The customer is an automation supplier that sells motors and drives online to small machine builders. Machines already in the field take a matched set, and they want their own AC brushless servo motor for it: 1 kW, for a 230 V three-phase drive, 20,000 a year. The price should sit in the middle of the market.

**Performance**
- 3.3 N m continuous at 3,000 rpm, 9.9 N m peak, 4,500 rpm at most. The drive gives 7.5 A continuous and 20 A peak.
- Rotor inertia at most 3 kg cm², as axes start and stop constantly.
- Belts pull 490 N across the middle of the shaft end, with 98 N along it either way. Bearings must last 20,000 hours so loaded at 3,000 rpm, in any mounting position.

**Fit**
- Flange 100 mm square, 95 h7 pilot for a bore 8 mm deep, four M8 socket screws on a 115 mm circle, put in from the motor's side.
- Plain 22 h6 shaft end, finishing 45 mm from the flange face, for clamp couplings.
- At most 175 mm behind the flange face, 110 mm above the shaft's axis with the plugs off, and 5.5 kg.
- Existing cables: size 20 MS3102 receptacles on top, nine pins for power and seventeen for feedback.
- The drive reads 2,500 lines a turn, an index and three commutation channels, all 5 V differential.

**Use**
- Coolant spray and oil mist, up to 40 °C; IP65 with plugs mated. No brake.
- Motors travel singly by parcel and must survive a 0.8 m drop in their carton.
- Most returns are feedback faults. The returns bench must swap the feedback unit with hand tools, without disturbing the motor's bearings.

The maker is a mid-sized motor firm with winding, machining and assembly halls, a press shop and a paint line. Its regular suppliers cover castings, forgings, extrusions, sheet metal, powder metal, plastics, rubber, electronics and catalogue parts.

---

**What the brief loads**

- Power: 3.3 N m × 314 rad/s = 1,040 W.
- Front bearing: the 490 N acts 22.5 mm ahead of the flange face. With bearing centres at 10.5 and 100.5 mm behind it, the front one carries 490 × 123 / 90 = 670 N and the rear one 180 N.
- Signals: 2,500 lines × 75 turns/s = 188 kHz a channel at 4,500 rpm.

**1. Length: four blocks in a row**

Flange and front bearing take the first 31 mm, the stator stack runs from 31 to 81, the rear bearing and its shield end at 112, and the encoder ends at 158. Putting the encoder last lets the returns bench reach it without opening the motor.

**2. A long, thin rotor**

Torque grows with bore² × length, but inertia with diameter⁴ × length. The stator bore is 52 mm and the stack 50 mm long. Cores and the shaft inside them give about 1.2 kg cm², magnets 0.8, and rings and shaft ends 0.6 to 0.7: about 2.7 in all. A 60 mm bore would allow a 38 mm stack, but inertia would pass 3.4, over the limit.

**3. Twelve tooth coils, eight poles**

Coils spread over a whole pole would cross about 27 mm at each end, against about 18 mm round one tooth, and would cross each other. So each tooth carries its own coil: 30 turns of 1 mm wire, four coils in series a phase.

- With an estimated 0.6 mWb a pole from hot magnets, 120 turns, a winding factor of 0.866 and the skew, the constant is 6 × 120 × 0.0006 × 0.866 × 0.966 × √2 = 0.51 N m/A. At 6.8 A that is 3.47 N m before seal and iron loss, and at 20 A 10.2.
- Back EMF at 4,500 rpm is about 140 V between lines, which a 230 V drive can master.
- Copper loss at 6.8 A and 0.37 ohm is 3 × 6.8² × 0.37 = 51 W cold.

Slot liners, moulded half bobbins and phase separators insulate the coils. Liners and separators keep the windings' voltage off the housing, and plain PET stands little more than the 120 °C estimated for the winding. So they are cut from aramid-faced polyester of class 155, 0.25 mm thick, which costs more. The liners stand 2.8 mm out of the stack.

**4. Magnets that stay on and cog little**

Sixteen neodymium magnets sit in two rows on sintered cores. Twelve slots and eight poles cog every 15°, so the rows are offset by 7.5°. One core shape serves both rows, as the second is turned over.

At 4,500 rpm a 9.7 g magnet pulls outward with about 50 N. Eight of them put 8 × 50 / 2π = 64 N into the band, or 13 MPa in 25 × 0.2 mm of aramid, which bears hundreds. The air gap over the band is 0.5 mm.

**5. Bearings for belt pull**

A 22 mm shaft end must pass through the front bearing, so its bore is 25 mm. With rotor weight and some magnetic pull I count 700 N radially, and 150 N preload + 98 N thrust = 248 N axially. The equivalent load is 0.56 × 700 + 1.9 × 248 = 863 N.

- A 6005 (11.2 kN) would last about 12,000 hours.
- A 6205 (14.0 kN) lasts about 24,000, so it is chosen.

Shoulders and two retaining rings hold the 6205 both ways. The rear 6203 slides against a 150 N wave spring, which outweighs 98 N of thrust plus 13 N of rotor weight in any position. O-rings in both seats keep the outer rings from creeping in warm aluminium.

The C45 shaft sees about 11 MPa in bending, at the 24.4 mm relief under the front bearing's rear end. Even tripled by the notch, that is far below the 250 MPa or so that C45 bears in reversed bending, so stiffness and bearing sizes set its diameters.

**6. A body that lets the M8 screws in**

A plain 100 mm square housing would cover the mounting screws. The housing is therefore a cross with 64 mm arms on a 100 mm round core, which leaves a 13 mm screw head 1 mm of room. Extrusion gives this section directly.

With both tolerances counted, the stack is 0.08 to 0.14 mm over its 92 mm seat. Warming by 70 K costs 92 × 11.5 × 10⁻⁶ × 70 = 0.07 mm, so even the loosest fit just stays tight. A set screw backs it up.

Long tie screws through the whole body would compete for the corners. Instead, four M5 from the front and four M4 from the rear hold the shields. The M5 heads sit 1 mm below the flange face.

**7. An encoder that swaps as a unit**

A loose disc on the motor shaft would be shorter, but its tracks need centring within 0.005 mm, which a returns bench can't do. So the encoder has its own two bearings, hub, disc, head and board. A centre bolt clamps the hub, and a spring-steel tether stops the body from turning while it yields to run-out. The head is good for 400 kHz.

A hub that could be clamped at any angle would need a direct-current supply to set the commutation after each swap. So a 2 mm pin in the shaft fits a slot in the hub's mouth, which costs each of them one more cut. The tether's two screws sit 1.5 mm above the axis in round holes, so it fits one way round only. The disc is glued on to match, and a jig lines up the tether with the body.

The pin's play allows 0.2° each way, the tether's holes 0.4°, and the seats of stator, magnets, key and rear shield 0.9°. With 0.5° for the cuts and the disc's setting that is 2°, or 8° electrical with four pole pairs. It costs 1 − cos 8° = 1% of torque, 0.1 N m at the peak.

**8. Keeping coolant out**

- FKM lip seal on the shaft.
- O-rings on the three spigots, and bonded washers under the cover screws.
- Flat NBR gaskets under the power block and both receptacles, squeezed from 1.5 to 1.2 mm against metal stops.
- A sealing patch on the block screws, whose holes pass through the housing wall.

**9. Wiring**

Three 1.5 mm² phase leads pass a rubber grommet behind the stack, run through eyes in the winding board and are soldered to it. They have a loop in the power block, so the receptacle lifts clear for soldering. Earth has its own screw on bare metal. Fourteen signal wires, 150 mm long, end in a latched plug that is mated before the cover closes.

**Making it at 20,000 a year**

- Die-cast A380: both shields, encoder cover, power block and encoder body. Tools pay at this volume. Fits and sealing faces are machined, except on the power block, which is only drilled. Walls need draft and even thickness.
- Extruded 6063-T6: housing, bored in one chucking so that both shields and stack share an axis.
- Stamped: 100 laminations of 0.5 mm, welded and ground outside; the tether.
- Pressed and sintered: rotor cores, with ribs and keyway in the die.
- Turned: shaft (seats ground), encoder hub, brass balance rings.
- Moulded: half bobbins and encoder cap in PBT-GF30; grommet in NBR.
- Steel-rule die: slot papers, gaskets, label.
- Etched in FR4: winding board and encoder board.
- Bought: bearings, seal, springs, rings, magnets, disc, optical head, receptacles and screws.

**Assembly and service**

1. Stack, line, wind and separate the coils; solder the board and leads; test and varnish.
2. Heat the housing and drop in the stator. Draw out the leads and fit the grommet.
3. Build and balance the rotor, press it into the front shield's bearing, and guide it into the stator.
4. Fit the rear shield with its spring, then the shaft seal, earth, block and power receptacle.
5. Slide on the finished encoder, turn the hub by its flats until it drops over the pin, and tighten bolt and tether.
6. Plug in the harness and close the cover.

For a swap, take out four cover screws, lift the rim at two notches, unplug, and undo the centre bolt and two tether screws.

**Check against the brief**

| Target | Verdict |
|---|---|
| 3.3 and 9.9 N m within 7.5 and 20 A | To be tested; the peak has only about 0.2 N m for losses and for saturation at 20 A, which must be worked out first. A shortfall calls for more turns |
| 4,500 rpm on 230 V | To be tested; about 140 V back EMF |
| Inertia 3 kg cm² | Met, about 2.7 |
| 20,000 h under full shaft load, any position | Not shown yet: about 22,000 by calculation with the shaft end down, where 13 N of rotor weight joins the thrust. But the magnetic pull is a guess, and a spring of 163 N would use up the margin, so its force needs an upper limit. Grease life, hot and with the shaft upright, is still to be worked out |
| Flange, pilot, shaft end, M8 access | Met: 100 mm square; 95 h7, 7 mm high; 22 h6, ending at 45 mm; 1 mm beside the screw heads |
| 175 mm long, 110 mm above axis | Met, 158 and 99.1 |
| 5.5 kg | Met, 4.7 |
| Receptacles and signals | Size 20 with 9 and 17 pins, and the disc's 2,500 lines, index and three tracks: met. The 5 V line drivers aren't in the model yet and must go on the encoder board; the cables' pin assignment must be asked of the buyer |
| IP65; 40 °C surroundings | To be tested |
| 0.8 m parcel drop | To be tested, once the carton is designed |
| Feedback swap with hand tools | Met by calculation: hand tools change the unit, the motor's bearings stay put, and pin and tether bring the commutation back within 8° electrical. The commutation angle after a swap with hand tools alone is still to be checked |
| Middle price | Not costed; parts and labour must be added up before release |

Weak spots:
- The winding is estimated at 120 °C and has no temperature sensor; the drive must guard against overload. Whether it does is a question to the buyer, still open; if not, the winding needs a sensor. The winding's temperature at full load is still to be measured.
- The power receptacle is soldered, so replacing it takes an iron.
- The glass disc runs 0.3 mm from the head's mask, and about 0.2 mm once bearing play and glue are counted. Whether a drop closes that gap must be worked out; if so, the head needs a wider slit.

design.py (build123d, millimetres) builds the pieces and their assembly, and ends with product, the parts list, where each made piece names the folder of its shop programs. Its other words: bodies: what moves as one, the first standing still; joins: how the copies of a body hold; joints: a tree, each at 0 in the pose drawn; cables: drawn only; order: each copy with the way it comes from, and how far; show: about six seconds of the product at work; stands: false if it is held, hung or bolted down; mounted: what a wall, door or bench holds; in_place: wound, tied or threaded where it sits; carries: the load of its use; yearly: how many are made in a year; spec: the ratings, loads, sizes and flows of such a product; drives: what moves each axis; tools: tool points with their payload; tolerances: datums, sizes and fits that matter, by piece. Part 1 of 3:

FILE: design.py
"""AC brushless servo motor: 100 mm frame, 1 kW at 3000 rpm, incremental encoder, no brake.

Round pieces are built along their own z, which points to the rear of the motor, with y up.
A size that ends in _AT is a station: the distance behind the flange face.
Sections are lists of (radius, z) or (radius, z, corner radius).
"""
import math

from build123d import *


# Frame and stations
FRAME = 100
AXIS_HEIGHT = FRAME / 2
HOUSING_AT = 17
REAR_SHIELD_AT = 100
COVER_AT = 112
LENGTH = 158
STOCK = 0.8  # machining stock on the die castings
DRAFT = 1
INNER_DRAFT = 2
CAST_FILLET = 0.6
LEAD_IN = 0.5
EDGE_BREAK = 0.4  # on the faced edges that a hand meets
CAST_BREAK = STOCK + EDGE_BREAK  # a chamfer that is cast through the stock, so that the facing cut leaves the edge broken
SPIGOT = 5
SHIELD_PLAY = 0.01  # a transition fit, which centres each shield in the housing within 0.02
COVER_PLAY = 0.08  # H8/f7
ROOM_CHAMFER = 1.2  # inside the shields' spigots: it keeps them 3 from the end turns, and off the phase leads
CORD = 1.5  # O-ring cord, squeezed by a fifth
GLAND_W, GLAND_DEPTH = 2, 1.2
DOWEL_D, DOWEL_L = 4, 10
PITCH = {2: 0.4, 2.5: 0.45, 3: 0.5, 4: 0.7, 5: 0.8}
CLEARANCE = {2: 2.2, 2.5: 2.9, 3: 3.4, 4: 4.5, 5: 5.5}

# Bearings, sealed and greased for life, and the shaft seal, as bore, outside, width
FRONT_BEARING = (25, 52, 15)  # 6205
REAR_BEARING = (17, 40, 12)  # 6203
ENCODER_BEARING = (12, 21, 5)  # 6801
SEAL = (25, 42, 7)  # DIN 3760 AS
SEAL_AT = -6.5
FRONT_BEARING_AT = 3
REAR_BEARING_AT = 94.5
BEARING_FIT = 0.01  # k5
SEAT_GLAND_DEPTH = 1.3  # an O-ring in each main bearing's seat keeps the outer ring from creeping in the warm aluminium

# Wave springs as outside, width, thickness, working height
WAVE_SPRING = (39.6, 3.3, 0.6, 2)  # its 150 N outweigh the rated 98 N of thrust and the rotor's 13 N
ENCODER_SPRING = (20.6, 1.3, 0.25, 1)

# Retaining rings as groove diameter, thickness, back width, lug height, eye
BORE_RING = (55, 2, 4.7, 6.7, 2.5)  # DIN 472 52 x 2
SHAFT_RING = (23.9, 1.2, 3, 4.4, 2)  # DIN 471 25 x 1.2
HUB_RING = (11.5, 1, 1.8, 3.3, 1.7)  # DIN 471 12 x 1
RING_PLAY = 0.1

# Front shield; bolt circle and pilot are those of IEC 60072 FF115, the pilot h7
FLANGE_CORNER_D, FLANGE_EDGE_R = 135, 2
MOUNT_PCD, MOUNT_HOLE = 115, 9
PILOT_D, PILOT_BAND, PILOT_H = 95, 0.035, 7
RECESS_D, HUB_D, RECESS_SLOPE = 76, 50, 1.3
FRONT_SCREW = (45.5, 27.5)
NOTCH_W, NOTCH_DEPTH, NOTCH_DRAFT = 11, 6, 1.5
FRONT_SPIGOT_D = 90
FRONT_ROOM_D, FRONT_BOSS_D, FRONT_WALL, FRONT_CORED = 85, 61, 3.5, 12
FRONT_BOSS_END = 21.5  # 3 short of the end turns
SEAL_SHOULDER_D, BEARING_RELIEF_D = 38, 46
RIB_W, RIBS, REAR_RIB_H = 2, 8, 4
CORNER_CORE_D, SIDE_CORE_D, SIDE_CORE = 6.5, 3.9, (46.4, 18)  # cores that thin the shields' corners
ARC_CORE_R, ARC_CORE_W, ARC_CORE_ANGLE, ARC_CORED = 47.6, 3.2, 18, 10

# Housing
HOUSING_L = REAR_SHIELD_AT - HOUSING_AT
ARM_W, ARM_R, CORE_D, ROOT_R = 64, 3, 100, 1.5
REAR_SPIGOT_D, REAR_BORE_AT = 93, 88
REAR_SCREW = (44.5, -26)
FRONT_TAP, REAR_TAP = 16, 11  # thread depths
WINDOW_W, WINDOW_L, WINDOW_AT = 16, 6.4, 84.4  # lead window, wholly behind the stack
SET_SCREW_AT = 57
EARTH_X, EARTH_AT, LUG_ANGLE = -12.4, 66.5, 30
BARE_W, BARE_L, BARE_DEPTH = 10, 6, 0.2  # bare metal under the earth lug
LABEL_L, LABEL_H, LABEL_T, LABEL_AT = 50, 30, 0.2, 58

# Rear shield
REAR_T = COVER_AT - REAR_SHIELD_AT
REAR_FLOOR = REAR_BEARING_AT + REAR_BEARING[2] + WAVE_SPRING[3] - REAR_SHIELD_AT
REAR_ROOM_D, REAR_BOSS_D, REAR_BOSS_H, REAR_CORED, SHAFT_HOLE_D = 86.5, 47, 6, 8, 16
COUNTERBORE_D, COUNTERBORE_DEPTH = 7.5, 4.5
COVER_SPIGOT_D, COVER_ROOM_D, PAD_D = 78, 70.5, 8.5
COVER_SCREW_R, TETHER_SCREW_R = 33, 31.5
TETHER_SCREW_Y = 1.5  # both tether screws sit above the axis, so the tether fits one way round only
PRY_W, PRY_DEPTH, PRY_IN = 8, 1.5, 39.3  # two notches take a blade under the cover's rim

# Encoder cover
COVER_D, COVER_L, COVER_WALL, COVER_EDGE_R = 82, LENGTH - COVER_AT, 2.5, 2
SEAT_W, SEAT_H, SEAT_R, SEAT_AT = 39, 50.5, 3, 138
COVER_BOSS_D, COVER_RECESS_D, COVER_RECESS_DEPTH = 13, 8, 5.5
COLUMN_W, RIM_GAP = 8, 0.1  # the screws clamp the columns, and the rim stays free
BONDED_SEAL = (4.5, 7, 1)  # under each screw's head
SEAT_TAP, SEAT_PORT, RIM_STOCK = 7, 32, 1.2

# Power block
BLOCK_W, BLOCK_H, BLOCK_R, BLOCK_AT = 41, 25.6, 3.5, 71
BLOCK_WALL, BLOCK_ROOF, POST_R, FOOT_R = 3, 3.6, 3.8, 1
GROMMET_WALL, GROMMET_LIP, GROMMET_DEPTH, GROMMET_GRIP, GROMMET_WEB = 1.2, 0.8, 4.3, 0.2, 1.8

# Flat gaskets run inside their screws; feet and recesses stop the squeeze at a fifth
GASKET_T, GASKET_FITTED, GASKET_NOTCH_R = 1.5, 1.2, 1.8
GASKET_BORE, GASKET_D, GASKET_RECESS_D = 31, 36, 36.6

# Receptacles: MIL-DTL-5015 MS3102E, sealed, shell size 20, thread 1 1/4-18 UNEF
SHELL_FLANGE, SHELL_FLANGE_T, SHELL_HOLES, SHELL_HOLE_D = 38.1, 3.2, 29.4, 3.2
SHELL_THREAD_D, SHELL_NECK_D, SHELL_BORE, SHELL_H = 31.75, 30, 26.5, 22.3
SHELL_THREAD = (5.8, 19.7)
SHELL_BOSS_D, SHELL_BOSS_H, SHELL_PORT = 28.6, 8, 29.5
INSERT_TOP, CUP_H = 7, 4
POWER_PIN_R, SIGNAL_PIN_R = 8, (9.5, 4.5)  # the pins stand on even circles
SEMS_WASHERS = 1.5  # the captive spring and plain washers of the encoder receptacle's screws

# Stator: 12 slots
STACK_AT, SHEET_T, SHEETS = 31, 0.5, 100
STACK_L = SHEET_T * SHEETS
STATOR_D, STATOR_BORE, SHRINK_FIT = 92, 52, 0.1
SHRINK_BAND = 0.02  # the stack is ground on the plus side, so that the fit stays tight in the hot housing
SLOTS, TOOTH_W, SLOT_MOUTH = 12, 7.2, 3
SHOE, YOKE = 27.2, 40.5  # from the axis to the back of a tooth's shoe, and to the slot's floor
GROOVE_W, GROOVE_DEPTH = 4.4, 1.3
PEG_D, PEG_L, PEG_PLAY, PEG_R, PEG_ANGLE = 2, 3, 0.1, 43.3, 30
PEG_SLOT_L = 2.6  # the pegs stand in radial slots, whose flanks centre and clock a half bobbin however it has shrunk
# Slot liners and phase separators close each coil in; no way round their edges from wire to iron is shorter than 2.8
PAPER, PAPER_PLAY, CREASE_R, CUFF, SEPARATOR_W = 0.25, 0.02, 0.25, 2.8, 2.4
BOBBIN_IN, BOBBIN_RIM, BOBBIN_RIM_T, BOBBIN_H, BOBBIN_WALL, BOBBIN_PLAY, BOBBIN_DRAFT = 26.1, 44.6, 1.6, 8.5, 1.1, 0.05, 0.5
BRIDGE_H, BRIDGE_R = CUFF + 1, 1.2
# The wire is 1.09 over its enamel. Plain layers of 11, 11 and 8 turns leave the needle its lane, and a fourth layer is spare
WIRE_D, TURNS, TAIL = 1, 30, (36.5, 3.2)
COIL_IN, COIL_OUT, NEEDLE_LANE, END_TURNS = 28.1, 40.1, 2.6, (2.3, 4.2)
BOARD_T = 1.6
WINDING_BOARD_D, WINDING_BOARD_BORE, TAIL_HOLE, LEAD_HOLE = 82, 52, 1.4, 1.9
WINDING_BOARD_AT = STACK_AT + STACK_L + BOBBIN_H
LEAD_D, LEAD_PITCH, LEAD_PAD_R, LEAD_PAD_ANGLES = 2.2, 3.6, 36.5, (-15, 15, 45)
EAR_W, EAR_H, EYE_D, EYE_H = 13, 45.2, 2.4, 42.8  # the board's ear holds each lead in an eye, ahead of its solder joint

# Rotor: 8 poles in two rows
POLES, SKEW = 8, 7.5
ROTOR_CORE_D, ROTOR_BORE, ROW_L = 42.6, 28, STACK_L / 2
ROTOR_PLAY = 0.03  # the cores slip on, turn to find the key and are bonded, so their keyways bear no hoop stress
POLE_RIB_W, POLE_RIB_H = 1.3, 0.8
MAGNET_T, MAGNET_EDGE, MAGNET_ARC, GLUE_LINE = 4, 1.6, 40.6, 0.03
BAND_T = 0.2  # leaves an air gap of 0.5
BALANCE_D, BALANCE_T, BALANCE_PCD, BALANCE_HOLE = 49, 4, 39, 4
BALANCE_FIT = 0.05  # brass outgrows the shaft by half of this at 120 C
BALANCE_BORE = ROTOR_BORE - ROTOR_PLAY - BALANCE_FIT
KEY_W, KEY_H, KEY_L, KEY_SEAT, KEY_HUB = 8, 7, 40, 4, 3.3  # DIN 6885 A
COUNTER_W, COUNTER_DEPTH = 4, 1.8  # a groove opposite the cores' keyway balances the room that the key leaves empty

# Shaft; the output end is 22 h6
SHAFT_D, SHAFT_BAND, SHAFT_OUT, SHOULDER_AT = 22, 0.013, 45, -8
SEAL_LAND_D = 24.96
COLLAR_D, REAR_COLLAR_D, NECK_D = 32, 22, 15
STUB_D, STUB_PLAY, STUB_L, STUB_TAP, STUB_MOUTH = 8, 0.02, 19, 10, 5
RELIEF_W, RELIEF_DEPTH = 2, 0.3
CENTRE_D, CENTRE_MOUTH, CENTRE_DEPTH = 1.25, 2.65, 2.8  # DIN 332 A

# Encoder, with z from the face that the tether lies on
TETHER_AT, TETHER_T = COVER_AT + SPIGOT, 0.3
ENCODER_AT = TETHER_AT + TETHER_T
TETHER_D, TETHER_BORE, TETHER_EAR, TETHER_EYE, BODY_SCREW_R = 25, 17, (8, 12), 6, 16.8
TETHER_ELBOW_X, TETHER_ARM_W, TETHER_SPOKE_W = 25, 1.5, 3
BODY_D, BODY_PAD, BODY_FLOOR, BODY_H, BODY_WALL = 52, 1.2, 4, 21, 2.5
BODY_BOSS_D, BODY_LIP_D, BODY_BEARING_Z = 26.5, 19, 3
BODY_BOSS_H = BODY_BEARING_Z + 2 * ENCODER_BEARING[2] + ENCODER_SPRING[3]
POST_CIRCLE_R, POST_D, POST_ANGLES, POST_TAP = 23, 4.6, (30, 150, 270), 5
HUB_FLANGE_D, HUB_NOSE_D, HUB_L, HUB_REAMED, HUB_DRILLED = 22, 14, 32.5, STUB_L + 0.5, STUB_L + 1
HUB_FLATS, HUB_FLATS_L = 12, 3
HUB_PIN_R, HUB_PIN_Z, HUB_SLOT_L, HUB_SLOT_W = 5.6, 1.5, 2.7, 2.04  # a pin in the shaft and a slot in the hub's mouth fit at one angle only
DISC_D, DISC_T, DISC_Z = 40, 1, 16.5
HEAD_ANGLE, HEAD_W, HEAD_IN, HEAD_OUT, HEAD_SCREW, HEAD_TAP = 210, 14, 14.5, 24.6, (22.2, 3.5), 6.5
HEAD_Z, HEAD_PAD, HEAD_PAD_STOCK = BODY_FLOOR + 0.4, (15.5, 24.5, 12), 0.4  # a milled pad, as from, to and width, sets the head's height
HEAD_DOWEL, HEAD_DOWEL_D, HEAD_DOWEL_L = (17.5, 4), 2, 6
HEAD_PINS, HEAD_PIN_R, HEAD_PITCH, HEAD_HOLE = 8, 21, 1.27, 0.65  # in each of two rows
ENCODER_BOARD_D, ENCODER_BOARD_BORE = 51, 17
WAYS, WAY_PITCH, SOCKET_MOUTH = 14, 1, 23.5  # Molex Pico-Clasp
SOCKET_W, SOCKET_L, SOCKET_H, PLUG_IN, PLUG_OUT = 16, 5.35, 4.3, 4, 3
LATCH_W, LATCH_T, LATCH_BARB = 4, 0.5, 0.4
CAP_D, CAP_WALL, CAP_H, CAP_TOP, CAP_BORE, CAP_NOTCH = 55.4, 1.5, 20, 29.5, 15, 17
CAP_FILLET, CAP_NOTCH_DRAFT = CAP_WALL / 2, 4  # core and cavity shut on each other along the notch
GUARD_BORE, GUARD_H, CLIP_L, CLIP_H = 19, 8.2, 5, 5
SIGNAL_WIRE_D, BUNDLE_W = 0.8, 3.6


def polar(radius, angle):
    return radius * math.cos(math.radians(angle)), radius * math.sin(math.radians(angle))


def turned(point, angle):
    """A point of an outline, turned about the axis; it keeps its corner radius."""
    c, s = polar(1, angle)
    return (point[0] * c - point[1] * s, point[0] * s + point[1] * c, *point[2:])


def pattern(points, count):
    return [turned(p, k * 360 / count) for k in range(count) for p in points]


def lean(height, angle):
    return height * math.tan(math.radians(angle))


def outline(points, plane=Plane.XY):
    """A closed outline; a third number rounds that corner."""
    with BuildSketch(plane) as sketch:
        Polygon(*[p[:2] for p in points], align=None)
        for x, y, radius in (p for p in points if len(p) == 3):
            fillet(sketch.vertices().sort_by_distance((x, y, 0))[0], radius)
    return sketch.sketch


def section(points):
    return outline(points, Plane.XZ)


def to_axis(profile):
    """The section between the axis and a profile."""
    return section([(0, profile[0][1]), *profile, (0, profile[-1][1])])


def ring(inner_d, outer_d, start, end):
    return section([(inner_d / 2, start), (outer_d / 2, start), (outer_d / 2, end), (inner_d / 2, end)])


def drilled(d, depth, thread=None):
    """A blind hole down from z = 0 with the drill's point; thread is (size, depth)."""
    top = [(thread[0] / 2, 0), (thread[0] / 2, -thread[1]), (d / 2, -thread[1])] if thread else [(d / 2, 0)]
    with BuildPart() as hole:
        revolve(section([(0, 0), *top, (d / 2, -depth), (0, -depth - lean(d / 2, 20))]), Axis.Z)
    return hole.part


def tap_drill(size):
    return round(size - PITCH[size], 2)


def drill_depth(size, thread_depth):
    return thread_depth + 3 * PITCH[size]


def tapped(size, depth):
    return drilled(tap_drill(size), drill_depth(size, depth), (size, depth))


def spigot(d, root, way, play):
    """A spigot's profile from its end to its root, with a lead-in."""
    r, end = (d - play) / 2, root + way * SPIGOT
    return [(r - LEAD_IN, end), (r, end - way * LEAD_IN), (r, root)]


def room_mouth(d, root, way):
    """The chamfer inside a spigot's end; it runs on into the room."""
    end, run_out = root + way * SPIGOT, 0.3
    return [(d / 2 + ROOM_CHAMFER, end), (d / 2 - run_out, end - way * (ROOM_CHAMFER + run_out))]


def chamfered(mouth):
    return section([*mouth, (mouth[1][0], mouth[0][1])])


def gland(d, root, way):
    """The O-ring groove of a spigot as floor diameter, start and end."""
    middle = root + way * (SPIGOT - LEAD_IN) / 2
    return d - 2 * GLAND_DEPTH, middle - GLAND_W / 2, middle + GLAND_W / 2


def seat_gland(bearing, start):
    """The O-ring groove in the middle of a bearing's seat, as floor diameter, start and end."""
    middle = start + bearing[2] / 2
    return bearing[1] + 2 * SEAT_GLAND_DEPTH, middle - GLAND_W / 2, middle + GLAND_W / 2


FRONT_SCREWS = pattern([FRONT_SCREW], 4)
REAR_SCREWS = pattern([REAR_SCREW], 4)
FRONT_DOWEL, REAR_DOWEL = (SIDE_CORE[0], -SIDE_CORE[1]), SIDE_CORE
DOWEL_DEPTH, DOWEL_SLIP_D = DOWEL_L / 2 + 1.5, DOWEL_D + 0.2
MOUNT_HOLES = pattern([polar(MOUNT_PCD / 2, 45)], 4)
COVER_SCREWS = pattern([polar(COVER_SCREW_R, 45)], 4)
TETHER_SCREWS = [(side * TETHER_SCREW_R, TETHER_SCREW_Y) for side in (1, -1)]
BODY_SCREWS = pattern([(0, BODY_SCREW_R)], 2)
SHELL_SCREWS = pattern([(SHELL_HOLES / 2, SHELL_HOLES / 2)], 4)
POSTS = [polar(POST_CIRCLE_R, a) for a in POST_ANGLES]
HEAD_SCREWS = [turned((HEAD_SCREW[0], s * HEAD_SCREW[1]), HEAD_ANGLE) for s in (-1, 1)]
HEAD_DOWELS = [turned((HEAD_DOWEL[0], s * HEAD_DOWEL[1]), HEAD_ANGLE) for s in (-1, 1)]
HEAD_PIN_ROWS = [(HEAD_PIN_R + row * HEAD_PITCH, (k - (HEAD_PINS - 1) / 2) * HEAD_PITCH) for k in range(HEAD_PINS) for row in range(2)]
PEGS = pattern([polar(PEG_R, PEG_ANGLE)], 4)
TAILS = [(TAIL[0], -TAIL[1]), TAIL]
LEAD_PADS = [polar(LEAD_PAD_R, a) for a in LEAD_PAD_ANGLES]
LEAD_EYES = [(side * LEAD_PITCH, EYE_H) for side in (-1, 0, 1)]
BALANCE_HOLES = pattern([(BALANCE_PCD / 2, 0)], POLES)


# ---------------------------------------------------------------- front shield
FRONT_END = HOUSING_AT + SPIGOT
PILOT_PROFILE = [(PILOT_D / 2 - LEAD_IN, -PILOT_H), (PILOT_D / 2, LEAD_IN - PILOT_H), (PILOT_D / 2, 0)]
SEAL_BORE = [(SEAL[1] / 2 + 0.3, -PILOT_H), (SEAL[1] / 2, 0.8 - PILOT_H), (SEAL[1] / 2, SEAL_AT + SEAL[2]),
             (SEAL_SHOULDER_D / 2, SEAL_AT + SEAL[2]), (SEAL_SHOULDER_D / 2, FRONT_BEARING_AT)]
FRONT_BEARING_BORE = [(FRONT_BEARING[1] / 2 + LEAD_IN, FRONT_BOSS_END), (FRONT_BEARING[1] / 2, FRONT_BOSS_END - LEAD_IN),
                      (FRONT_BEARING[1] / 2, FRONT_BEARING_AT), (BEARING_RELIEF_D / 2, FRONT_BEARING_AT),
                      (BEARING_RELIEF_D / 2, FRONT_BEARING_AT - 0.6), (SEAL_SHOULDER_D / 2, FRONT_BEARING_AT - 0.6)]
BORE_RING_AT = FRONT_BEARING_AT + FRONT_BEARING[2]
BORE_RING_GROOVE = (BORE_RING[0], BORE_RING_AT, BORE_RING_AT + BORE_RING[1] + RING_PLAY)
FRONT_SPIGOT = spigot(FRONT_SPIGOT_D, HOUSING_AT, 1, SHIELD_PLAY)
FRONT_GLAND = gland(FRONT_SPIGOT_D, HOUSING_AT, 1)
FRONT_MOUTH = room_mouth(FRONT_ROOM_D, HOUSING_AT, 1)
FRONT_SEAT_GLAND = seat_gland(FRONT_BEARING, FRONT_BEARING_AT)


def skimmed(profile, way):
    """What the lathe takes off one end of a casting: its end face, the profile, and the flange behind it."""
    beyond = profile[0][1] + way * 2 * STOCK
    return section([(0, profile[0][1]), *profile, (FRAME, profile[-1][1]), (FRAME, beyond), (0, beyond)])


def ribbed(room, boss_d, foot, height, first_angle=0):
    """The room round a bearing boss, less its radial ribs; a negative height points to the front."""
    with BuildPart() as part:
        revolve(section(room), Axis.Z)
        with BuildSketch(Plane((0, 0, foot), x_dir=(1, 0, 0), z_dir=(0, 0, height))):
            with PolarLocations(boss_d / 2 - 2, RIBS, first_angle):
                Rectangle(boss_d / 2, RIB_W + 2 * lean(abs(height), INNER_DRAFT), align=(Align.MIN, Align.CENTER))
        extrude(amount=abs(height), taper=INNER_DRAFT, mode=Mode.SUBTRACT)
        fillet(part.edges(Select.NEW), CAST_FILLET)
    return part.part


def cast_spigot(d, root, end):
    """A spigot as cast, with stock, draft and a fillet at its root."""
    return to_axis([(d / 2 + 0.4, end), (d / 2 + 0.6, root, CAST_FILLET), (d / 2 + 1.25, root), (d / 2 + 1.25, root - math.copysign(1, end - root))])


def corner_cores(face, depth, screws, size, spare):
    """Tapered pins from a shield's joint face: they thin its corners, and lead the drills for screws and dowel."""
    with BuildPart() as part:
        with BuildSketch(Plane.XY.offset(face)):
            with Locations(*pattern([FRONT_DOWEL, REAR_DOWEL], 4)):
                Circle(SIDE_CORE_D / 2)
            with Locations(*spare):
                Circle(CORNER_CORE_D / 2)
            with Locations(*screws):
                Circle(CLEARANCE[size] / 2 - 0.15)
        extrude(amount=depth, taper=2.5)
        fillet(part.edges().group_by(Axis.Z)[-1 if depth > 0 else 0], CAST_FILLET)
    return part.part


def front_hollows():
    """The ribbed room round the bearing boss, and the cores in the joint face."""
    face, rear = HOUSING_AT + STOCK, FRONT_END + STOCK
    slope = lean(rear - FRONT_WALL, INNER_DRAFT)
    room = [(FRONT_BOSS_D / 2, rear), (FRONT_BOSS_D / 2 + slope, FRONT_WALL, 1.5), (RECESS_D / 2 - 1, FRONT_WALL, 2),
            (FRONT_ROOM_D / 2 - slope - 0.2, -2, 1), (FRONT_ROOM_D / 2, rear)]
    with BuildPart() as part:
        add(ribbed(room, FRONT_BOSS_D, -2, 16))
        add(corner_cores(face, -FRONT_CORED, FRONT_SCREWS, 5, REAR_SCREWS))
        with BuildSketch(Plane.XY.offset(face)):
            with PolarLocations(0, 4):
                SlotArc(Edge.make_circle(ARC_CORE_R, start_angle=45 - ARC_CORE_ANGLE / 2, end_angle=45 + ARC_CORE_ANGLE / 2), ARC_CORE_W)
        extrude(amount=-ARC_CORED, taper=INNER_DRAFT)
        fillet(part.edges(Select.LAST).group_by(Axis.Z)[0], CAST_FILLET)
    return part.part


def flange_outline(plane=Plane.XY):
    with BuildSketch(plane) as sketch:
        Rectangle(FRAME, FRAME)
        Circle(FLANGE_CORNER_D / 2, mode=Mode.INTERSECT)
        fillet(vertices(), FLANGE_EDGE_R)
    return sketch.sketch


def screw_notches(z, width):
    with BuildSketch(Plane.XY.offset(z)) as sketch:
        with PolarLocations(0, 4):
            with Locations((FRONT_SCREW[0] + NOTCH_W / 2, FRONT_SCREW[1])):
                SlotCenterToCenter(NOTCH_W, width)
    return sketch.sketch


def front_shield_casting():
    front, rear, parting = -PILOT_H - STOCK, FRONT_END + STOCK, HOUSING_AT + STOCK
    seal_core, shoulder_core, bearing_core = SEAL[1] / 2 - 0.5, SEAL_SHOULDER_D / 2 - 0.5, FRONT_BEARING[1] / 2 - 0.4
    seal_floor, bearing_floor = SEAL_AT + SEAL[2] - 0.5, FRONT_BEARING_AT + 0.5
    with BuildPart() as part:
        extrude(flange_outline(Plane.XY.offset(parting)), amount=-parting - STOCK, taper=DRAFT)
        # Chamfers round the flange face, and at the mouths of its notches and mounting holes
        chamfer(part.faces().sort_by(Axis.Z)[0].edges(), CAST_BREAK)
        notch_mouth = NOTCH_W + 2 * (CAST_BREAK - lean(EDGE_BREAK - front, NOTCH_DRAFT))
        extrude(screw_notches(-STOCK, notch_mouth), amount=2 * CAST_BREAK, taper=45, mode=Mode.SUBTRACT)
        with Locations(*[Pos(x, y, -STOCK) * Rot(X=180) for x, y in MOUNT_HOLES]):
            CounterSinkHole(MOUNT_HOLE / 4, MOUNT_HOLE / 2 + CAST_BREAK, NOTCH_DEPTH, 90)
        # Pilot and spigot
        revolve(to_axis([(PILOT_D / 2 + 0.3, front), (PILOT_D / 2 + 0.7, 2 * CAST_BREAK)]), Axis.Z)
        revolve(to_axis([(FRONT_SPIGOT_D / 2 + 0.6, parting), (FRONT_SPIGOT_D / 2 + 0.4, rear)]), Axis.Z)
        # Notches that sink the four screws
        extrude(screw_notches(front, NOTCH_W), amount=NOTCH_DEPTH - front, taper=NOTCH_DRAFT, mode=Mode.SUBTRACT)
        # Recess round the hub
        revolve(section([(HUB_D / 2, front + CAST_BREAK), (HUB_D / 2 - CAST_BREAK, front), (RECESS_D / 2 + CAST_BREAK, front), (RECESS_D / 2, front + CAST_BREAK),
                         (RECESS_D / 2 - RECESS_SLOPE, 0, 1.5), (HUB_D / 2 + RECESS_SLOPE, 0, 1.5)]), Axis.Z, mode=Mode.SUBTRACT)
        add(front_hollows(), mode=Mode.SUBTRACT)
        revolve(ring(0, RECESS_D, FRONT_BOSS_END + STOCK, rear), Axis.Z, mode=Mode.SUBTRACT)
        # Cored bores
        revolve(to_axis([(seal_core, front), (seal_core - 0.3, seal_floor, 0.6), (shoulder_core, seal_floor), (shoulder_core - 0.1, bearing_floor),
                       (bearing_core - 0.5, bearing_floor, 0.6), (bearing_core, rear)]), Axis.Z, mode=Mode.SUBTRACT)
        with BuildSketch(Plane.XY.offset(-STOCK)):
            with Locations(*MOUNT_HOLES):
                Circle(MOUNT_HOLE / 2 - 0.2)
        extrude(amount=parting + STOCK, taper=1.5, mode=Mode.SUBTRACT)
    return part.part


def make_front_shield():
    with BuildPart() as part:
        add(front_shield_casting())
        for cut in (skimmed(PILOT_PROFILE, -1), to_axis(SEAL_BORE), skimmed(FRONT_SPIGOT, 1), to_axis(FRONT_BEARING_BORE),
                    ring(0, RECESS_D, FRONT_BOSS_END, FRONT_END), ring(0, *BORE_RING_GROOVE), ring(0, *FRONT_SEAT_GLAND),
                    chamfered(FRONT_MOUTH), ring(FRONT_GLAND[0], FRAME, *FRONT_GLAND[1:])):
            revolve(cut, Axis.Z, mode=Mode.SUBTRACT)
        joint_face = part.faces().filter_by(Plane.XY).sort_by_distance((FRAME / 2, 0, HOUSING_AT))[0]
        chamfer(joint_face.outer_wire().edges(), EDGE_BREAK)
        with Locations(*[(x, y, HOUSING_AT) for x, y in MOUNT_HOLES]):
            CounterSinkHole(MOUNT_HOLE / 2, MOUNT_HOLE / 2 + EDGE_BREAK, counter_sink_angle=90)
        with Locations(*FRONT_SCREWS):
            Hole(CLEARANCE[5] / 2)
        with Locations((*FRONT_DOWEL, HOUSING_AT)):
            add(drilled(DOWEL_SLIP_D, DOWEL_DEPTH), mode=Mode.SUBTRACT)
    return part.part


# ---------------------------------------------------------------- housing
EXTRUDED_BORE = FRONT_SPIGOT_D - 1.5
HOUSING_BORE = [(REAR_SPIGOT_D / 2 + LEAD_IN, HOUSING_L), (REAR_SPIGOT_D / 2, HOUSING_L - 1),
                (REAR_SPIGOT_D / 2, REAR_BORE_AT - HOUSING_AT + 2), (STATOR_D / 2, REAR_BORE_AT - HOUSING_AT),
                (STATOR_D / 2, STACK_AT - HOUSING_AT), (FRONT_SPIGOT_D / 2, STACK_AT - HOUSING_AT), (FRONT_SPIGOT_D / 2, 0)]
HOUSING_MOUTH = [(FRONT_SPIGOT_D / 2 + LEAD_IN, 0), (FRONT_SPIGOT_D / 2, 1)]
BLOCK_SCREWS = [(x, BLOCK_AT + y) for x, y in SHELL_SCREWS]


def body_outline(plane=Plane.XY):
    """A cross on a round core: the corners are relieved for the mounting bolts."""
    with BuildSketch(plane) as sketch:
        Circle(CORE_D / 2)
        Rectangle(FRAME - 2 * ARM_R, FRAME - 2 * ARM_R, mode=Mode.INTERSECT)
        RectangleRounded(FRAME, ARM_W, ARM_R)
        RectangleRounded(ARM_W, FRAME, ARM_R)
        fillet([v for v in sketch.vertices() if abs(math.hypot(v.X, v.Y) - CORE_D / 2) < 0.01], ROOT_R)
    return sketch.sketch


def on_top(x, station):
    """A place on the housing's top, in the housing's own coordinates, with z pointing out."""
    return Plane((x, FRAME / 2, station - HOUSING_AT), x_dir=(1, 0, 0), z_dir=(0, 1, 0)).location


def make_housing():
    with BuildPart() as part:
        extrude(body_outline(), amount=HOUSING_L)
        revolve(to_axis(HOUSING_BORE), Axis.Z, mode=Mode.SUBTRACT)
        revolve(to_axis(HOUSING_MOUTH), Axis.Z, mode=Mode.SUBTRACT)
        with Locations(*[Pos(x, y) * Rot(X=180) for x, y in FRONT_SCREWS]):
            add(tapped(5, FRONT_TAP), mode=Mode.SUBTRACT)
        with Locations(*[(x, y, HOUSING_L) for x, y in REAR_SCREWS]):
            add(tapped(4, REAR_TAP), mode=Mode.SUBTRACT)
        with Locations(Pos(*FRONT_DOWEL) * Rot(X=180), Pos(*REAR_DOWEL, HOUSING_L)):
            add(drilled(DOWEL_D - 0.2, DOWEL_DEPTH, (DOWEL_D, DOWEL_L / 2)), mode=Mode.SUBTRACT)
        # Under the power block: its four screws, tapped right through the wall, the earth screw, the stator's set screw and the lead window
        with Locations(*[on_top(x, station) for x, station in BLOCK_SCREWS]):
            Hole(3 / 2, 10)
        with BuildSketch(Plane(on_top(EARTH_X, EARTH_AT))):
            with Locations(polar(BARE_L / 2, LUG_ANGLE)):
                SlotCenterToCenter(BARE_L, BARE_W, rotation=LUG_ANGLE)
        extrude(amount=-BARE_DEPTH, mode=Mode.SUBTRACT)
        with Locations(on_top(EARTH_X, EARTH_AT), on_top(0, SET_SCREW_AT)):
            Hole(4 / 2, 10)
        with BuildSketch(Plane(on_top(0, WINDOW_AT))):
            SlotOverall(WINDOW_W, WINDOW_L)
        extrude(amount=-10, mode=Mode.SUBTRACT)
    return part.part


def make_rating_label():
    with BuildPart() as part:
        with BuildSketch():
            RectangleRounded(LABEL_L, LABEL_H, 2)
        extrude(amount=LABEL_T)
    return part.part


# ---------------------------------------------------------------- rear shield
REAR_SPIGOT = spigot(REAR_SPIGOT_D, 0, -1, SHIELD_PLAY)
REAR_GLAND = gland(REAR_SPIGOT_D, 0, -1)
COVER_SPIGOT = spigot(COVER_SPIGOT_D, REAR_T, 1, COVER_PLAY)
COVER_GLAND = gland(COVER_SPIGOT_D, REAR_T, 1)
REAR_SEAT_GLAND = seat_gland(REAR_BEARING, REAR_BEARING_AT - REAR_SHIELD_AT)
REAR_MOUTH = room_mouth(REAR_ROOM_D, 0, -1)
REAR_SEAT_R = REAR_BEARING[1] / 2 + 0.01  # G6: the outer ring slides
REAR_BEARING_BORE = [(REAR_SEAT_R + LEAD_IN, -REAR_BOSS_H), (REAR_SEAT_R, LEAD_IN - REAR_BOSS_H), (REAR_SEAT_R, REAR_FLOOR),
                     (SHAFT_HOLE_D / 2, REAR_FLOOR), (SHAFT_HOLE_D / 2, REAR_T + 1)]


def rear_hollows():
    """The ribbed room round the bearing boss, and the cores in the joint face."""
    boss = -REAR_BOSS_H - STOCK
    slope = lean(REAR_FLOOR - boss, INNER_DRAFT)
    room = [(REAR_BOSS_D / 2, boss), (REAR_BOSS_D / 2 + slope, REAR_FLOOR, 1.5), (REAR_ROOM_D / 2 - slope, REAR_FLOOR, 1.5), (REAR_ROOM_D / 2, boss)]
    with BuildPart() as part:
        add(ribbed(room, REAR_BOSS_D, REAR_FLOOR, -REAR_RIB_H, 180 / RIBS))
        add(corner_cores(-STOCK, REAR_CORED + STOCK, REAR_SCREWS, 4, FRONT_SCREWS))
    return part.part


def rear_shield_casting():
    front, rear, boss = -SPIGOT - STOCK, REAR_T + SPIGOT + STOCK, -REAR_BOSS_H - STOCK
    core = REAR_SEAT_R - 0.4
    with BuildPart() as part:
        extrude(body_outline(Plane.XY.offset(-STOCK)), amount=REAR_T + 2 * STOCK)
        draft(part.faces() - part.faces().filter_by(Plane.XY), Plane.XY.offset(-STOCK), DRAFT)
        chamfer(part.faces().sort_by(Axis.Z)[-1].edges(), CAST_BREAK)
        # Spigots for the housing and the cover, and the bearing boss
        revolve(cast_spigot(REAR_SPIGOT_D, -STOCK, front), Axis.Z)
        revolve(cast_spigot(COVER_SPIGOT_D, REAR_T + STOCK, rear), Axis.Z)
        revolve(to_axis([(REAR_BOSS_D / 2, boss), (REAR_BOSS_D / 2 + 1, 0)]), Axis.Z)
        add(rear_hollows(), mode=Mode.SUBTRACT)
        # Room under the encoder, which leaves pads for the screws of cover and tether
        with BuildSketch(Plane.XY.offset(rear)):
            Circle(COVER_ROOM_D / 2)
            with Locations(*COVER_SCREWS, *TETHER_SCREWS):
                Circle(PAD_D / 2, mode=Mode.SUBTRACT)
            fillet(vertices(), 1.5)
        extrude(amount=REAR_T - rear, taper=3, mode=Mode.SUBTRACT)
        fillet(part.faces().filter_by(Plane.XY).filter_by_position(Axis.Z, REAR_T - 0.01, REAR_T + 0.01).edges(), 0.8)
        # Cored bore and screw recesses
        revolve(to_axis([(core, boss), (core - 0.5, REAR_FLOOR - 0.5, 0.6), (SHAFT_HOLE_D / 2 - 0.4, REAR_FLOOR - 0.5),
                       (SHAFT_HOLE_D / 2 - 0.6, REAR_T)]), Axis.Z, mode=Mode.SUBTRACT)
        with BuildSketch(Plane.XY.offset(REAR_T + STOCK)):
            with Locations(*REAR_SCREWS):
                Circle(COUNTERBORE_D / 2 + 0.2)
        extrude(amount=-COUNTERBORE_DEPTH - STOCK, taper=INNER_DRAFT, mode=Mode.SUBTRACT)
    return part.part


def make_rear_shield():
    with BuildPart() as part:
        add(rear_shield_casting())
        for cut in (ring(REAR_BOSS_D + 4, FRAME, -SPIGOT - STOCK, -SPIGOT), ring(0, FRAME, -REAR_BOSS_H - STOCK, -REAR_BOSS_H),
                    section([*REAR_SPIGOT, (FRAME, 0), (FRAME, -SPIGOT)]), to_axis(REAR_BEARING_BORE), skimmed(COVER_SPIGOT, 1),
                    chamfered(REAR_MOUTH), ring(0, *REAR_SEAT_GLAND),
                    ring(REAR_GLAND[0], FRAME, *REAR_GLAND[1:]), ring(COVER_GLAND[0], FRAME, *COVER_GLAND[1:])):
            revolve(cut, Axis.Z, mode=Mode.SUBTRACT)
        with BuildSketch(Plane.XY.offset(REAR_T)):
            with PolarLocations(PRY_IN + PRY_W, 2, 90):
                SlotCenterToCenter(PRY_W, PRY_W)
        extrude(amount=-PRY_DEPTH, mode=Mode.SUBTRACT)
        with Locations(*REAR_SCREWS):
            Hole(CLEARANCE[4] / 2)
        with Locations(*COVER_SCREWS):
            Hole(4 / 2)
        with Locations(*TETHER_SCREWS):
            Hole(3 / 2)
        with Locations(Pos(*REAR_DOWEL) * Rot(X=180)):
            add(drilled(DOWEL_SLIP_D, DOWEL_DEPTH), mode=Mode.SUBTRACT)
    return part.part


# ---------------------------------------------------------------- encoder cover and power block
SEAT_Z = SEAT_AT - COVER_AT
COVER_BORE = [(COVER_SPIGOT_D / 2 + LEAD_IN, RIM_GAP), (COVER_SPIGOT_D / 2, 1), (COVER_SPIGOT_D / 2, SPIGOT), (COVER_SCREW_R - COLUMN_W / 2 - 1, SPIGOT)]
RIM_R = COVER_D / 2 - lean(RIM_STOCK + RIM_GAP, DRAFT)
RIM_CHAMFER = [(RIM_R - EDGE_BREAK, RIM_GAP), (RIM_R + EDGE_BREAK, RIM_GAP + 2 * EDGE_BREAK)]
SEAT_SCREWS = [(x, SEAT_Z + y) for x, y in SHELL_SCREWS]


def on_seat(x, z, height=SEAT_H):
    return Plane((x, height, z), x_dir=(1, 0, 0), z_dir=(0, 1, 0)).location


def cover_room():
    """The inside of the cover, with the columns and bosses of its four screws."""
    inner, floor = COVER_D / 2 - COVER_WALL, COVER_L - COVER_WALL
    with BuildPart() as part:
        revolve(section([(0, -RIM_STOCK), (inner, -RIM_STOCK), (inner - lean(floor + RIM_STOCK, DRAFT), floor, 1.5), (0, floor)]), Axis.Z)
        with BuildSketch(Plane.XY.offset(floor)):
            with Locations(*COVER_SCREWS):
                Circle(COVER_BOSS_D / 2)
        extrude(amount=-COVER_RECESS_DEPTH, taper=INNER_DRAFT, mode=Mode.SUBTRACT)
        with BuildSketch(Plane.XY.offset(SPIGOT - 0.4)):
            with PolarLocations(COVER_SCREW_R + COLUMN_W / 2, 4, 45):
                SlotCenterToCenter(COLUMN_W, COLUMN_W)
        extrude(amount=COVER_L, taper=-DRAFT, mode=Mode.SUBTRACT)
    return part.part


def cover_casting():
    rear_r = COVER_D / 2 - lean(COVER_L + RIM_STOCK, DRAFT)
    with BuildPart() as part:
        revolve(section([(0, -RIM_STOCK), (COVER_D / 2, -RIM_STOCK), (rear_r, COVER_L, COVER_EDGE_R), (0, COVER_L)]), Axis.Z)
        # Seat of the encoder receptacle
        with BuildSketch(Plane(on_seat(0, SEAT_Z, SEAT_H + STOCK))):
            RectangleRounded(SEAT_W, SEAT_W, SEAT_R)
        extrude(amount=-20, taper=-DRAFT)
        chamfer(part.faces().sort_by(Axis.Y)[-1].edges(), CAST_BREAK)
        add(cover_room(), mode=Mode.SUBTRACT)
        with BuildSketch(Plane(on_seat(0, SEAT_Z, SEAT_H + STOCK))):
            Circle(SEAT_PORT / 2)
        extrude(amount=-20, taper=1.5, mode=Mode.SUBTRACT)
        # Screw recesses in the rear face
        with BuildSketch(Plane.XY.offset(COVER_L)):
            with Locations(*COVER_SCREWS):
                Circle(COVER_RECESS_D / 2 - 0.2)
        extrude(amount=0.4 - COVER_RECESS_DEPTH, taper=INNER_DRAFT, mode=Mode.SUBTRACT)
    return part.part


def make_encoder_cover():
    with BuildPart() as part:
        add(cover_casting())
        revolve(ring(0, FRAME, -RIM_STOCK, RIM_GAP), Axis.Z, mode=Mode.SUBTRACT)
        revolve(chamfered(RIM_CHAMFER), Axis.Z, mode=Mode.SUBTRACT)
        revolve(to_axis(COVER_BORE), Axis.Z, mode=Mode.SUBTRACT)
        split(bisect_by=Plane(on_seat(0, SEAT_Z)), keep=Keep.BOTTOM)
        with Locations(on_seat(0, SEAT_Z)):
            Hole(GASKET_RECESS_D / 2, GASKET_FITTED)
        with Locations(*[on_seat(x, z) for x, z in SEAT_SCREWS]):
            add(tapped(3, SEAT_TAP), mode=Mode.SUBTRACT)
        with Locations(*[(x, y, COVER_L) for x, y in COVER_SCREWS]):
            CounterBoreHole(CLEARANCE[4] / 2, COVER_RECESS_D / 2, COVER_RECESS_DEPTH, COVER_L)
            CounterSinkHole(CLEARANCE[4] / 2, COVER_RECESS_D / 2 + EDGE_BREAK, COVER_RECESS_DEPTH, 90)
    return part.part


def between_posts(width, reach, corner_r):
    """A square less its corners, which reach so far beyond the four screws."""
    post = SHELL_HOLES / 2 - reach
    return outline(pattern([(width / 2, post, corner_r), (post, post, reach), (post, width / 2, corner_r)], 4))


def block_casting():
    ceiling = BLOCK_H - BLOCK_ROOF
    with BuildPart() as part:
        with BuildSketch() as base:
            RectangleRounded(BLOCK_W, BLOCK_W, BLOCK_R)
        extrude(amount=BLOCK_H, taper=DRAFT)
        extrude(between_posts(BLOCK_W - 2 * BLOCK_WALL, POST_R, 1.5), amount=ceiling, mode=Mode.SUBTRACT)
        draft([f for f in part.faces() if abs(f.center().Z - ceiling / 2) < 0.01], Plane.XY, -INNER_DRAFT)
        fillet(part.faces().filter_by(Plane.XY).sort_by(Axis.Z)[1].edges(), CAST_FILLET)
        # Port, and the recess for the receptacle's gasket
        revolve(to_axis([(SHELL_PORT / 2 + 0.15, ceiling), (SHELL_PORT / 2, BLOCK_H - GASKET_FITTED),
                         (GASKET_RECESS_D / 2 - 0.1, BLOCK_H - GASKET_FITTED), (GASKET_RECESS_D / 2, BLOCK_H)]), Axis.Z, mode=Mode.SUBTRACT)
        # Feet
        with BuildSketch(Plane.YX):
            add(base.sketch)
            add(between_posts(BLOCK_W + 4, FOOT_R, 1), mode=Mode.SUBTRACT)
        extrude(amount=GASKET_FITTED, taper=INNER_DRAFT)
    return part.part


def make_power_block():
    with BuildPart() as part:
        add(block_casting())
        with Locations(*SHELL_SCREWS):
            Hole(CLEARANCE[3] / 2)
    return part.part


def make_block_gasket():
    with BuildPart() as part:
        with BuildSketch():
            add(between_posts(BLOCK_W, GASKET_NOTCH_R, 0.5))
            add(between_posts(BLOCK_W - 2 * BLOCK_WALL, GASKET_NOTCH_R + 2.5, 1.5), mode=Mode.SUBTRACT)
        extrude(amount=GASKET_T)
    return part.part


def make_receptacle_gasket():
    with BuildPart() as part:
        revolve(ring(GASKET_BORE, GASKET_D, 0, GASKET_T), Axis.Z)
    return part.part


GROMMET_ROOM = (WINDOW_W - 2 * GROMMET_WALL, WINDOW_L - 2 * GROMMET_WALL)
GROMMET_HOLES = [(-x, (LEAD_D - GROMMET_ROOM[1]) / 2) for x, _ in LEAD_EYES]


def make_lead_grommet():
    """The window squeezes it, so that its web grips each lead; its skirt reaches past the edges of window and stack."""
    with BuildPart() as part:
        with BuildSketch():
            SlotOverall(WINDOW_W + 2 * GROMMET_LIP, WINDOW_L + 2 * GROMMET_LIP)
        extrude(amount=GROMMET_WALL)
        with BuildSketch():
            SlotOverall(WINDOW_W + 2 * GROMMET_GRIP, WINDOW_L + 2 * GROMMET_GRIP)
        extrude(amount=-GROMMET_DEPTH)
        chamfer(part.faces().sort_by(Axis.Z)[0].edges(), 0.4)
        with BuildSketch(Plane.XY.offset(GROMMET_WALL - GROMMET_WEB)):
            SlotOverall(GROMMET_ROOM[0], GROMMET_ROOM[1] + GROMMET_GRIP)
        extrude(amount=-GROMMET_DEPTH, mode=Mode.SUBTRACT)
        with Locations(*GROMMET_HOLES):
            Hole(LEAD_D / 2)
    return part.part


# ---------------------------------------------------------------- stator
HALF_SLOT = 180 / SLOTS


def slot_outline():
    """The slot that follows the tooth on +x, from mouth to mouth; it runs on into the bore."""
    mouth = SLOT_MOUTH / 2 / math.cos(math.radians(HALF_SLOT))
    inside = STATOR_BORE / 2 - 2
    side = [(inside, lean(inside, HALF_SLOT) - mouth), (SHOE, lean(SHOE, HALF_SLOT) - mouth, 0.4), (SHOE, TOOTH_W / 2, 0.3), (YOKE, TOOTH_W / 2, 0.3)]
    other = [turned((p[0], -p[1], *p[2:]), 2 * HALF_SLOT) for p in reversed(side)]
    return [*side, (YOKE, lean(YOKE, HALF_SLOT), 1), *other]


def groove_outline():
    """A groove in the stack's back, for the weld seams and the set screw."""
    floor, beyond = STATOR_D / 2 - GROOVE_DEPTH, STATOR_D / 2 + 1.5
    return [(beyond, -GROOVE_W / 2), (beyond, GROOVE_W / 2), (floor, GROOVE_W / 2, 0.5), (floor, -GROOVE_W / 2, 0.5)]


def make_lamination():
    with BuildPart() as part:
        with BuildSketch():
            Circle((STATOR_D + SHRINK_FIT) / 2)
            Circle(STATOR_BORE / 2, mode=Mode.SUBTRACT)
            slot, groove = outline(slot_outline()), outline(groove_outline())
            with PolarLocations(0, SLOTS):
                add(slot, mode=Mode.SUBTRACT)
            with PolarLocations(0, 4):
                add(groove, mode=Mode.SUBTRACT)
            with PolarLocations(PEG_R, len(PEGS), PEG_ANGLE):
                SlotOverall(PEG_SLOT_L, PEG_D + PEG_PLAY, mode=Mode.SUBTRACT)
        extrude(amount=SHEET_T)
    return part.part


def beside_lane(x, width):
    """How far from a tooth's middle a lane of that width, down the middle of the slot, begins at x."""
    return lean(x, HALF_SLOT) - width / 2 / math.cos(math.radians(HALF_SLOT))


def across_slot(side):
    """A line beside the tooth on +x, and its mirror image beside the next, turned so that the slot's middle lies on +x."""
    half = [turned(p, -HALF_SLOT) for p in side]
    return [*half, *((x, -y) for x, y in reversed(half) if abs(y) > PAPER_PLAY)]


PAPER_L = STACK_L + 2 * CUFF
LINER_OFF = PAPER_PLAY + PAPER / 2  # from the iron to the middle of the liner, and of what lies on it
SEPARATOR_OFF = LINER_OFF + PAPER_PLAY + PAPER
LINER_LINE = across_slot([(SHOE + LINER_OFF, beside_lane(SHOE, SLOT_MOUTH)), (SHOE + LINER_OFF, TOOTH_W / 2 + LINER_OFF),
                          (YOKE - LINER_OFF, TOOTH_W / 2 + LINER_OFF), (YOKE - LINER_OFF, lean(YOKE - LINER_OFF, HALF_SLOT))])
SEPARATOR_LINE = across_slot([(SHOE + SEPARATOR_OFF, TOOTH_W / 2 + SEPARATOR_OFF + CREASE_R),
                              *((x, beside_lane(x, SEPARATOR_W - PAPER)) for x in (SHOE + SEPARATOR_OFF, YOKE - SEPARATOR_OFF))])


def creased(line):
    """Slot paper, creased along the corners of its middle line; z = 0 is the middle of the stack."""
    with BuildPart() as part:
        with BuildSketch():
            with BuildLine():
                FilletPolyline(*line, radius=CREASE_R + PAPER / 2)
            trace(line_width=PAPER)
        extrude(amount=PAPER_L / 2, both=True)
    return part.part


def make_slot_liner():
    """Lines a slot in one piece from shoe tip to shoe tip, and stands out of the stack at both ends."""
    return creased(LINER_LINE)


def make_phase_separator():
    """Slid into the needle's lane after winding: a leg lies against each coil, and its feet lap the liner and shut the coils off from the slot's mouth."""
    return creased(SEPARATOR_LINE)


def saddle():
    """Stands on the end of the tooth on +x, between two liners: a bridge with a post at each end, and a flange on the shoe."""
    half, back, shoe = TOOTH_W / 2 - BOBBIN_PLAY, YOKE + BOBBIN_WALL / 2, beside_lane(BOBBIN_IN, SLOT_MOUTH)
    with BuildPart() as part:
        with BuildSketch(Plane.YZ.offset(SHOE)):
            Trapezoid(2 * half, BRIDGE_H, 90 - BOBBIN_DRAFT, align=(Align.CENTER, Align.MIN))
            fillet(vertices().group_by(Axis.Y)[-1], BRIDGE_R)
        extrude(amount=back - SHOE)
        with BuildSketch():
            side = [(BOBBIN_IN, shoe), (SHOE - BOBBIN_PLAY, shoe), (SHOE - BOBBIN_PLAY, half), (COIL_IN - BOBBIN_PLAY, half)]
            Polygon(*((x, -y) for x, y in side), *reversed(side), align=None)
            with Locations((back, 0)):
                Rectangle(back - COIL_OUT - BOBBIN_PLAY, 2 * half, align=(Align.MAX, Align.CENTER))
        extrude(amount=BOBBIN_H, taper=BOBBIN_DRAFT)
    return part.part


def bridge_hollows():
    with BuildPart() as part:
        with BuildSketch():
            with PolarLocations((COIL_IN + COIL_OUT) / 2, SLOTS):
                RectangleRounded(COIL_OUT - COIL_IN, TOOTH_W - 2 * (BOBBIN_PLAY + BOBBIN_WALL), 1)
        extrude(amount=BRIDGE_H - BOBBIN_WALL, taper=DRAFT)
        fillet(part.edges().group_by(Axis.Z)[-1], 0.4)
    return part.part

def make_half_bobbin():
    """One end of all twelve bobbins, as a ring that is pegged to the stack; z = 0 lies on the stack's end."""
    inner = YOKE + BOBBIN_PLAY
    with BuildPart() as part:
        Cylinder(BOBBIN_RIM, BOBBIN_RIM_T, align=(Align.CENTER, Align.CENTER, Align.MIN))
        with BuildSketch():
            RegularPolygon(inner + BOBBIN_WALL, SLOTS, major_radius=False, rotation=HALF_SLOT)
        extrude(amount=BOBBIN_H, taper=BOBBIN_DRAFT)
        with BuildSketch():
            RegularPolygon(inner, SLOTS, major_radius=False, rotation=HALF_SLOT)
        extrude(amount=BOBBIN_H, taper=-BOBBIN_DRAFT, mode=Mode.SUBTRACT)
        tooth_end = saddle()
        with PolarLocations(0, SLOTS):
            add(tooth_end)
        add(bridge_hollows(), mode=Mode.SUBTRACT)
        with Locations(*PEGS):
            Cylinder(PEG_D / 2, PEG_L, align=(Align.CENTER, Align.CENTER, Align.MAX))
        chamfer(part.edges().group_by(Axis.Z)[0], 0.3)
    return part.part


def make_coil():
    """z = 0 is the middle of the stack. Its sides bow out as far as the needle's lane. The turns and their resin are one body with two tails."""
    half_w, half_l = TOOTH_W / 2 + PAPER + BOBBIN_PLAY, STACK_L / 2 + BRIDGE_H
    with BuildPart() as part:
        for x, end in zip((COIL_IN, COIL_OUT), END_TURNS):
            with BuildSketch(Plane.YZ.offset(x)):
                RectangleRounded(2 * beside_lane(x, NEEDLE_LANE), 2 * (half_l + end), BRIDGE_R + end)
        loft(ruled=True)
        with BuildSketch(Plane.YZ):
            RectangleRounded(2 * half_w, 2 * half_l, BRIDGE_R)
        extrude(amount=YOKE, mode=Mode.SUBTRACT)
        with BuildSketch(Plane.XY.offset(half_l + 1)):
            with Locations(*TAILS):
                Circle(WIRE_D / 2)
        extrude(amount=BOBBIN_H - BRIDGE_H + BOARD_T)
    return part.part


def make_winding_board():
    with BuildPart() as part:
        with BuildSketch():
            Circle(WINDING_BOARD_D / 2)
            Rectangle(EAR_W, EAR_H, align=(Align.CENTER, Align.MIN))
            fillet(vertices().filter_by(lambda v: v.Y > WINDING_BOARD_BORE / 2), 1.5)
            Circle(WINDING_BOARD_BORE / 2, mode=Mode.SUBTRACT)
            with Locations(*pattern(TAILS, SLOTS)):
                Circle(TAIL_HOLE / 2, mode=Mode.SUBTRACT)
            with Locations(*LEAD_PADS):
                Circle(LEAD_HOLE / 2, mode=Mode.SUBTRACT)
            with Locations(*LEAD_EYES):
                Circle(EYE_D / 2, mode=Mode.SUBTRACT)
        extrude(amount=BOARD_T)
    return part.part


# ---------------------------------------------------------------- rotor
CORE_SEAT_AT, CORE_SEAT_END = STACK_AT - BALANCE_T, STACK_AT + STACK_L + BALANCE_T
SHAFT_END = TETHER_AT + STUB_L
HUB_PIN = Plane((0, HUB_PIN_R, TETHER_AT + HUB_PIN_Z), x_dir=(1, 0, 0), z_dir=(0, 1, 0)).location  # the pin's outer end
KEY_AT = STACK_AT + STACK_L / 2
SHAFT_RING_GROOVE = (SHAFT_RING[0], FRONT_BEARING_AT - SHAFT_RING[1] - RING_PLAY, FRONT_BEARING_AT)
FRONT_SEAT_D, REAR_SEAT_D, CORE_SEAT_D = FRONT_BEARING[0] + BEARING_FIT, REAR_BEARING[0] + BEARING_FIT, ROTOR_BORE - ROTOR_PLAY
STUB_SEAT_D = STUB_D - STUB_PLAY
SHAFT_RELIEFS = [(FRONT_SEAT_D - 2 * RELIEF_DEPTH, BORE_RING_AT - RELIEF_W, BORE_RING_AT),
                 (CORE_SEAT_D - 2 * RELIEF_DEPTH, CORE_SEAT_AT, CORE_SEAT_AT + RELIEF_W / 2),
                 (REAR_SEAT_D - 2 * RELIEF_DEPTH, REAR_BEARING_AT, REAR_BEARING_AT + RELIEF_W),
                 (STUB_SEAT_D - 2 * RELIEF_DEPTH, TETHER_AT, TETHER_AT + RELIEF_W / 2)]


def shaft_halves(stock=0.0):
    """The shaft's profile from each end up to the collar; stock is left on the seats that are ground."""
    out, land, front, core, rear, stub = (d / 2 + stock for d in (SHAFT_D, SEAL_LAND_D, FRONT_SEAT_D, CORE_SEAT_D, REAR_SEAT_D, STUB_SEAT_D))
    bearing_end, groove = REAR_BEARING_AT + REAR_BEARING[2], SHAFT_RING_GROOVE[1]
    output = [(SHAFT_D / 2 - LEAD_IN, -SHAFT_OUT), (out, LEAD_IN + stock - SHAFT_OUT), (out, SHOULDER_AT),
              (SEAL_LAND_D / 2 - 0.5, SHOULDER_AT), (land, SHOULDER_AT + 1.5 + 3 * stock), (land, groove + 0.4), (front, groove + 0.8),
              (front, BORE_RING_AT), (COLLAR_D / 2 - LEAD_IN, BORE_RING_AT), (COLLAR_D / 2, BORE_RING_AT + LEAD_IN), (COLLAR_D / 2, CORE_SEAT_AT)]
    encoder = [(STUB_SEAT_D / 2 - LEAD_IN, SHAFT_END), (stub, SHAFT_END - LEAD_IN - stock), (stub, TETHER_AT),
               (NECK_D / 2 - 0.3, TETHER_AT), (NECK_D / 2, TETHER_AT - 0.3), (NECK_D / 2, bearing_end + 1),
               (REAR_SEAT_D / 2 - 0.3, bearing_end + 1), (rear, bearing_end + 0.1 - 3 * stock), (rear, REAR_BEARING_AT),
               (REAR_COLLAR_D / 2 - LEAD_IN, REAR_BEARING_AT), (REAR_COLLAR_D / 2, REAR_BEARING_AT - LEAD_IN), (REAR_COLLAR_D / 2, CORE_SEAT_END + 1),
               (CORE_SEAT_D / 2 - 0.3, CORE_SEAT_END + 1), (core, CORE_SEAT_END + 0.1 - 3 * stock), (core, CORE_SEAT_AT), (COLLAR_D / 2, CORE_SEAT_AT)]
    return output, encoder


def make_shaft():
    output, encoder = shaft_halves()
    with BuildPart() as part:
        revolve(to_axis([*output[:-1], *reversed(encoder)]), Axis.Z)
        for d, start, end in (SHAFT_RING_GROOVE, *SHAFT_RELIEFS):
            revolve(ring(d, COLLAR_D, start, end), Axis.Z, mode=Mode.SUBTRACT)
        # Centre hole in the output end
        with Locations(Pos(Z=-SHAFT_OUT) * Rot(X=180)):
            add(drilled(CENTRE_D, CENTRE_DEPTH), mode=Mode.SUBTRACT)
            CounterSinkHole(CENTRE_D / 2, CENTRE_MOUTH / 2, CENTRE_DEPTH, 60)
        # Thread for the encoder's centre bolt, with a seat for the tailstock
        with Locations((0, 0, SHAFT_END)):
            add(tapped(4, STUB_TAP), mode=Mode.SUBTRACT)
            CounterSinkHole(1, STUB_MOUTH / 2, 4, 60)
        # Hole for the pin that sets the encoder's hub
        with Locations(HUB_PIN):
            add(drilled(HEAD_DOWEL_D, HEAD_DOWEL_L + 0.5), mode=Mode.SUBTRACT)
        with BuildSketch(Plane((0, ROTOR_BORE / 2 - KEY_SEAT, KEY_AT), x_dir=(0, 0, 1), z_dir=(0, 1, 0))):
            SlotOverall(KEY_L, KEY_W)
        extrude(amount=KEY_H, mode=Mode.SUBTRACT)
    return part.part


def make_key():
    with BuildPart() as part:
        with BuildSketch():
            SlotOverall(KEY_L, KEY_W)
        extrude(amount=KEY_H)
    return part.part
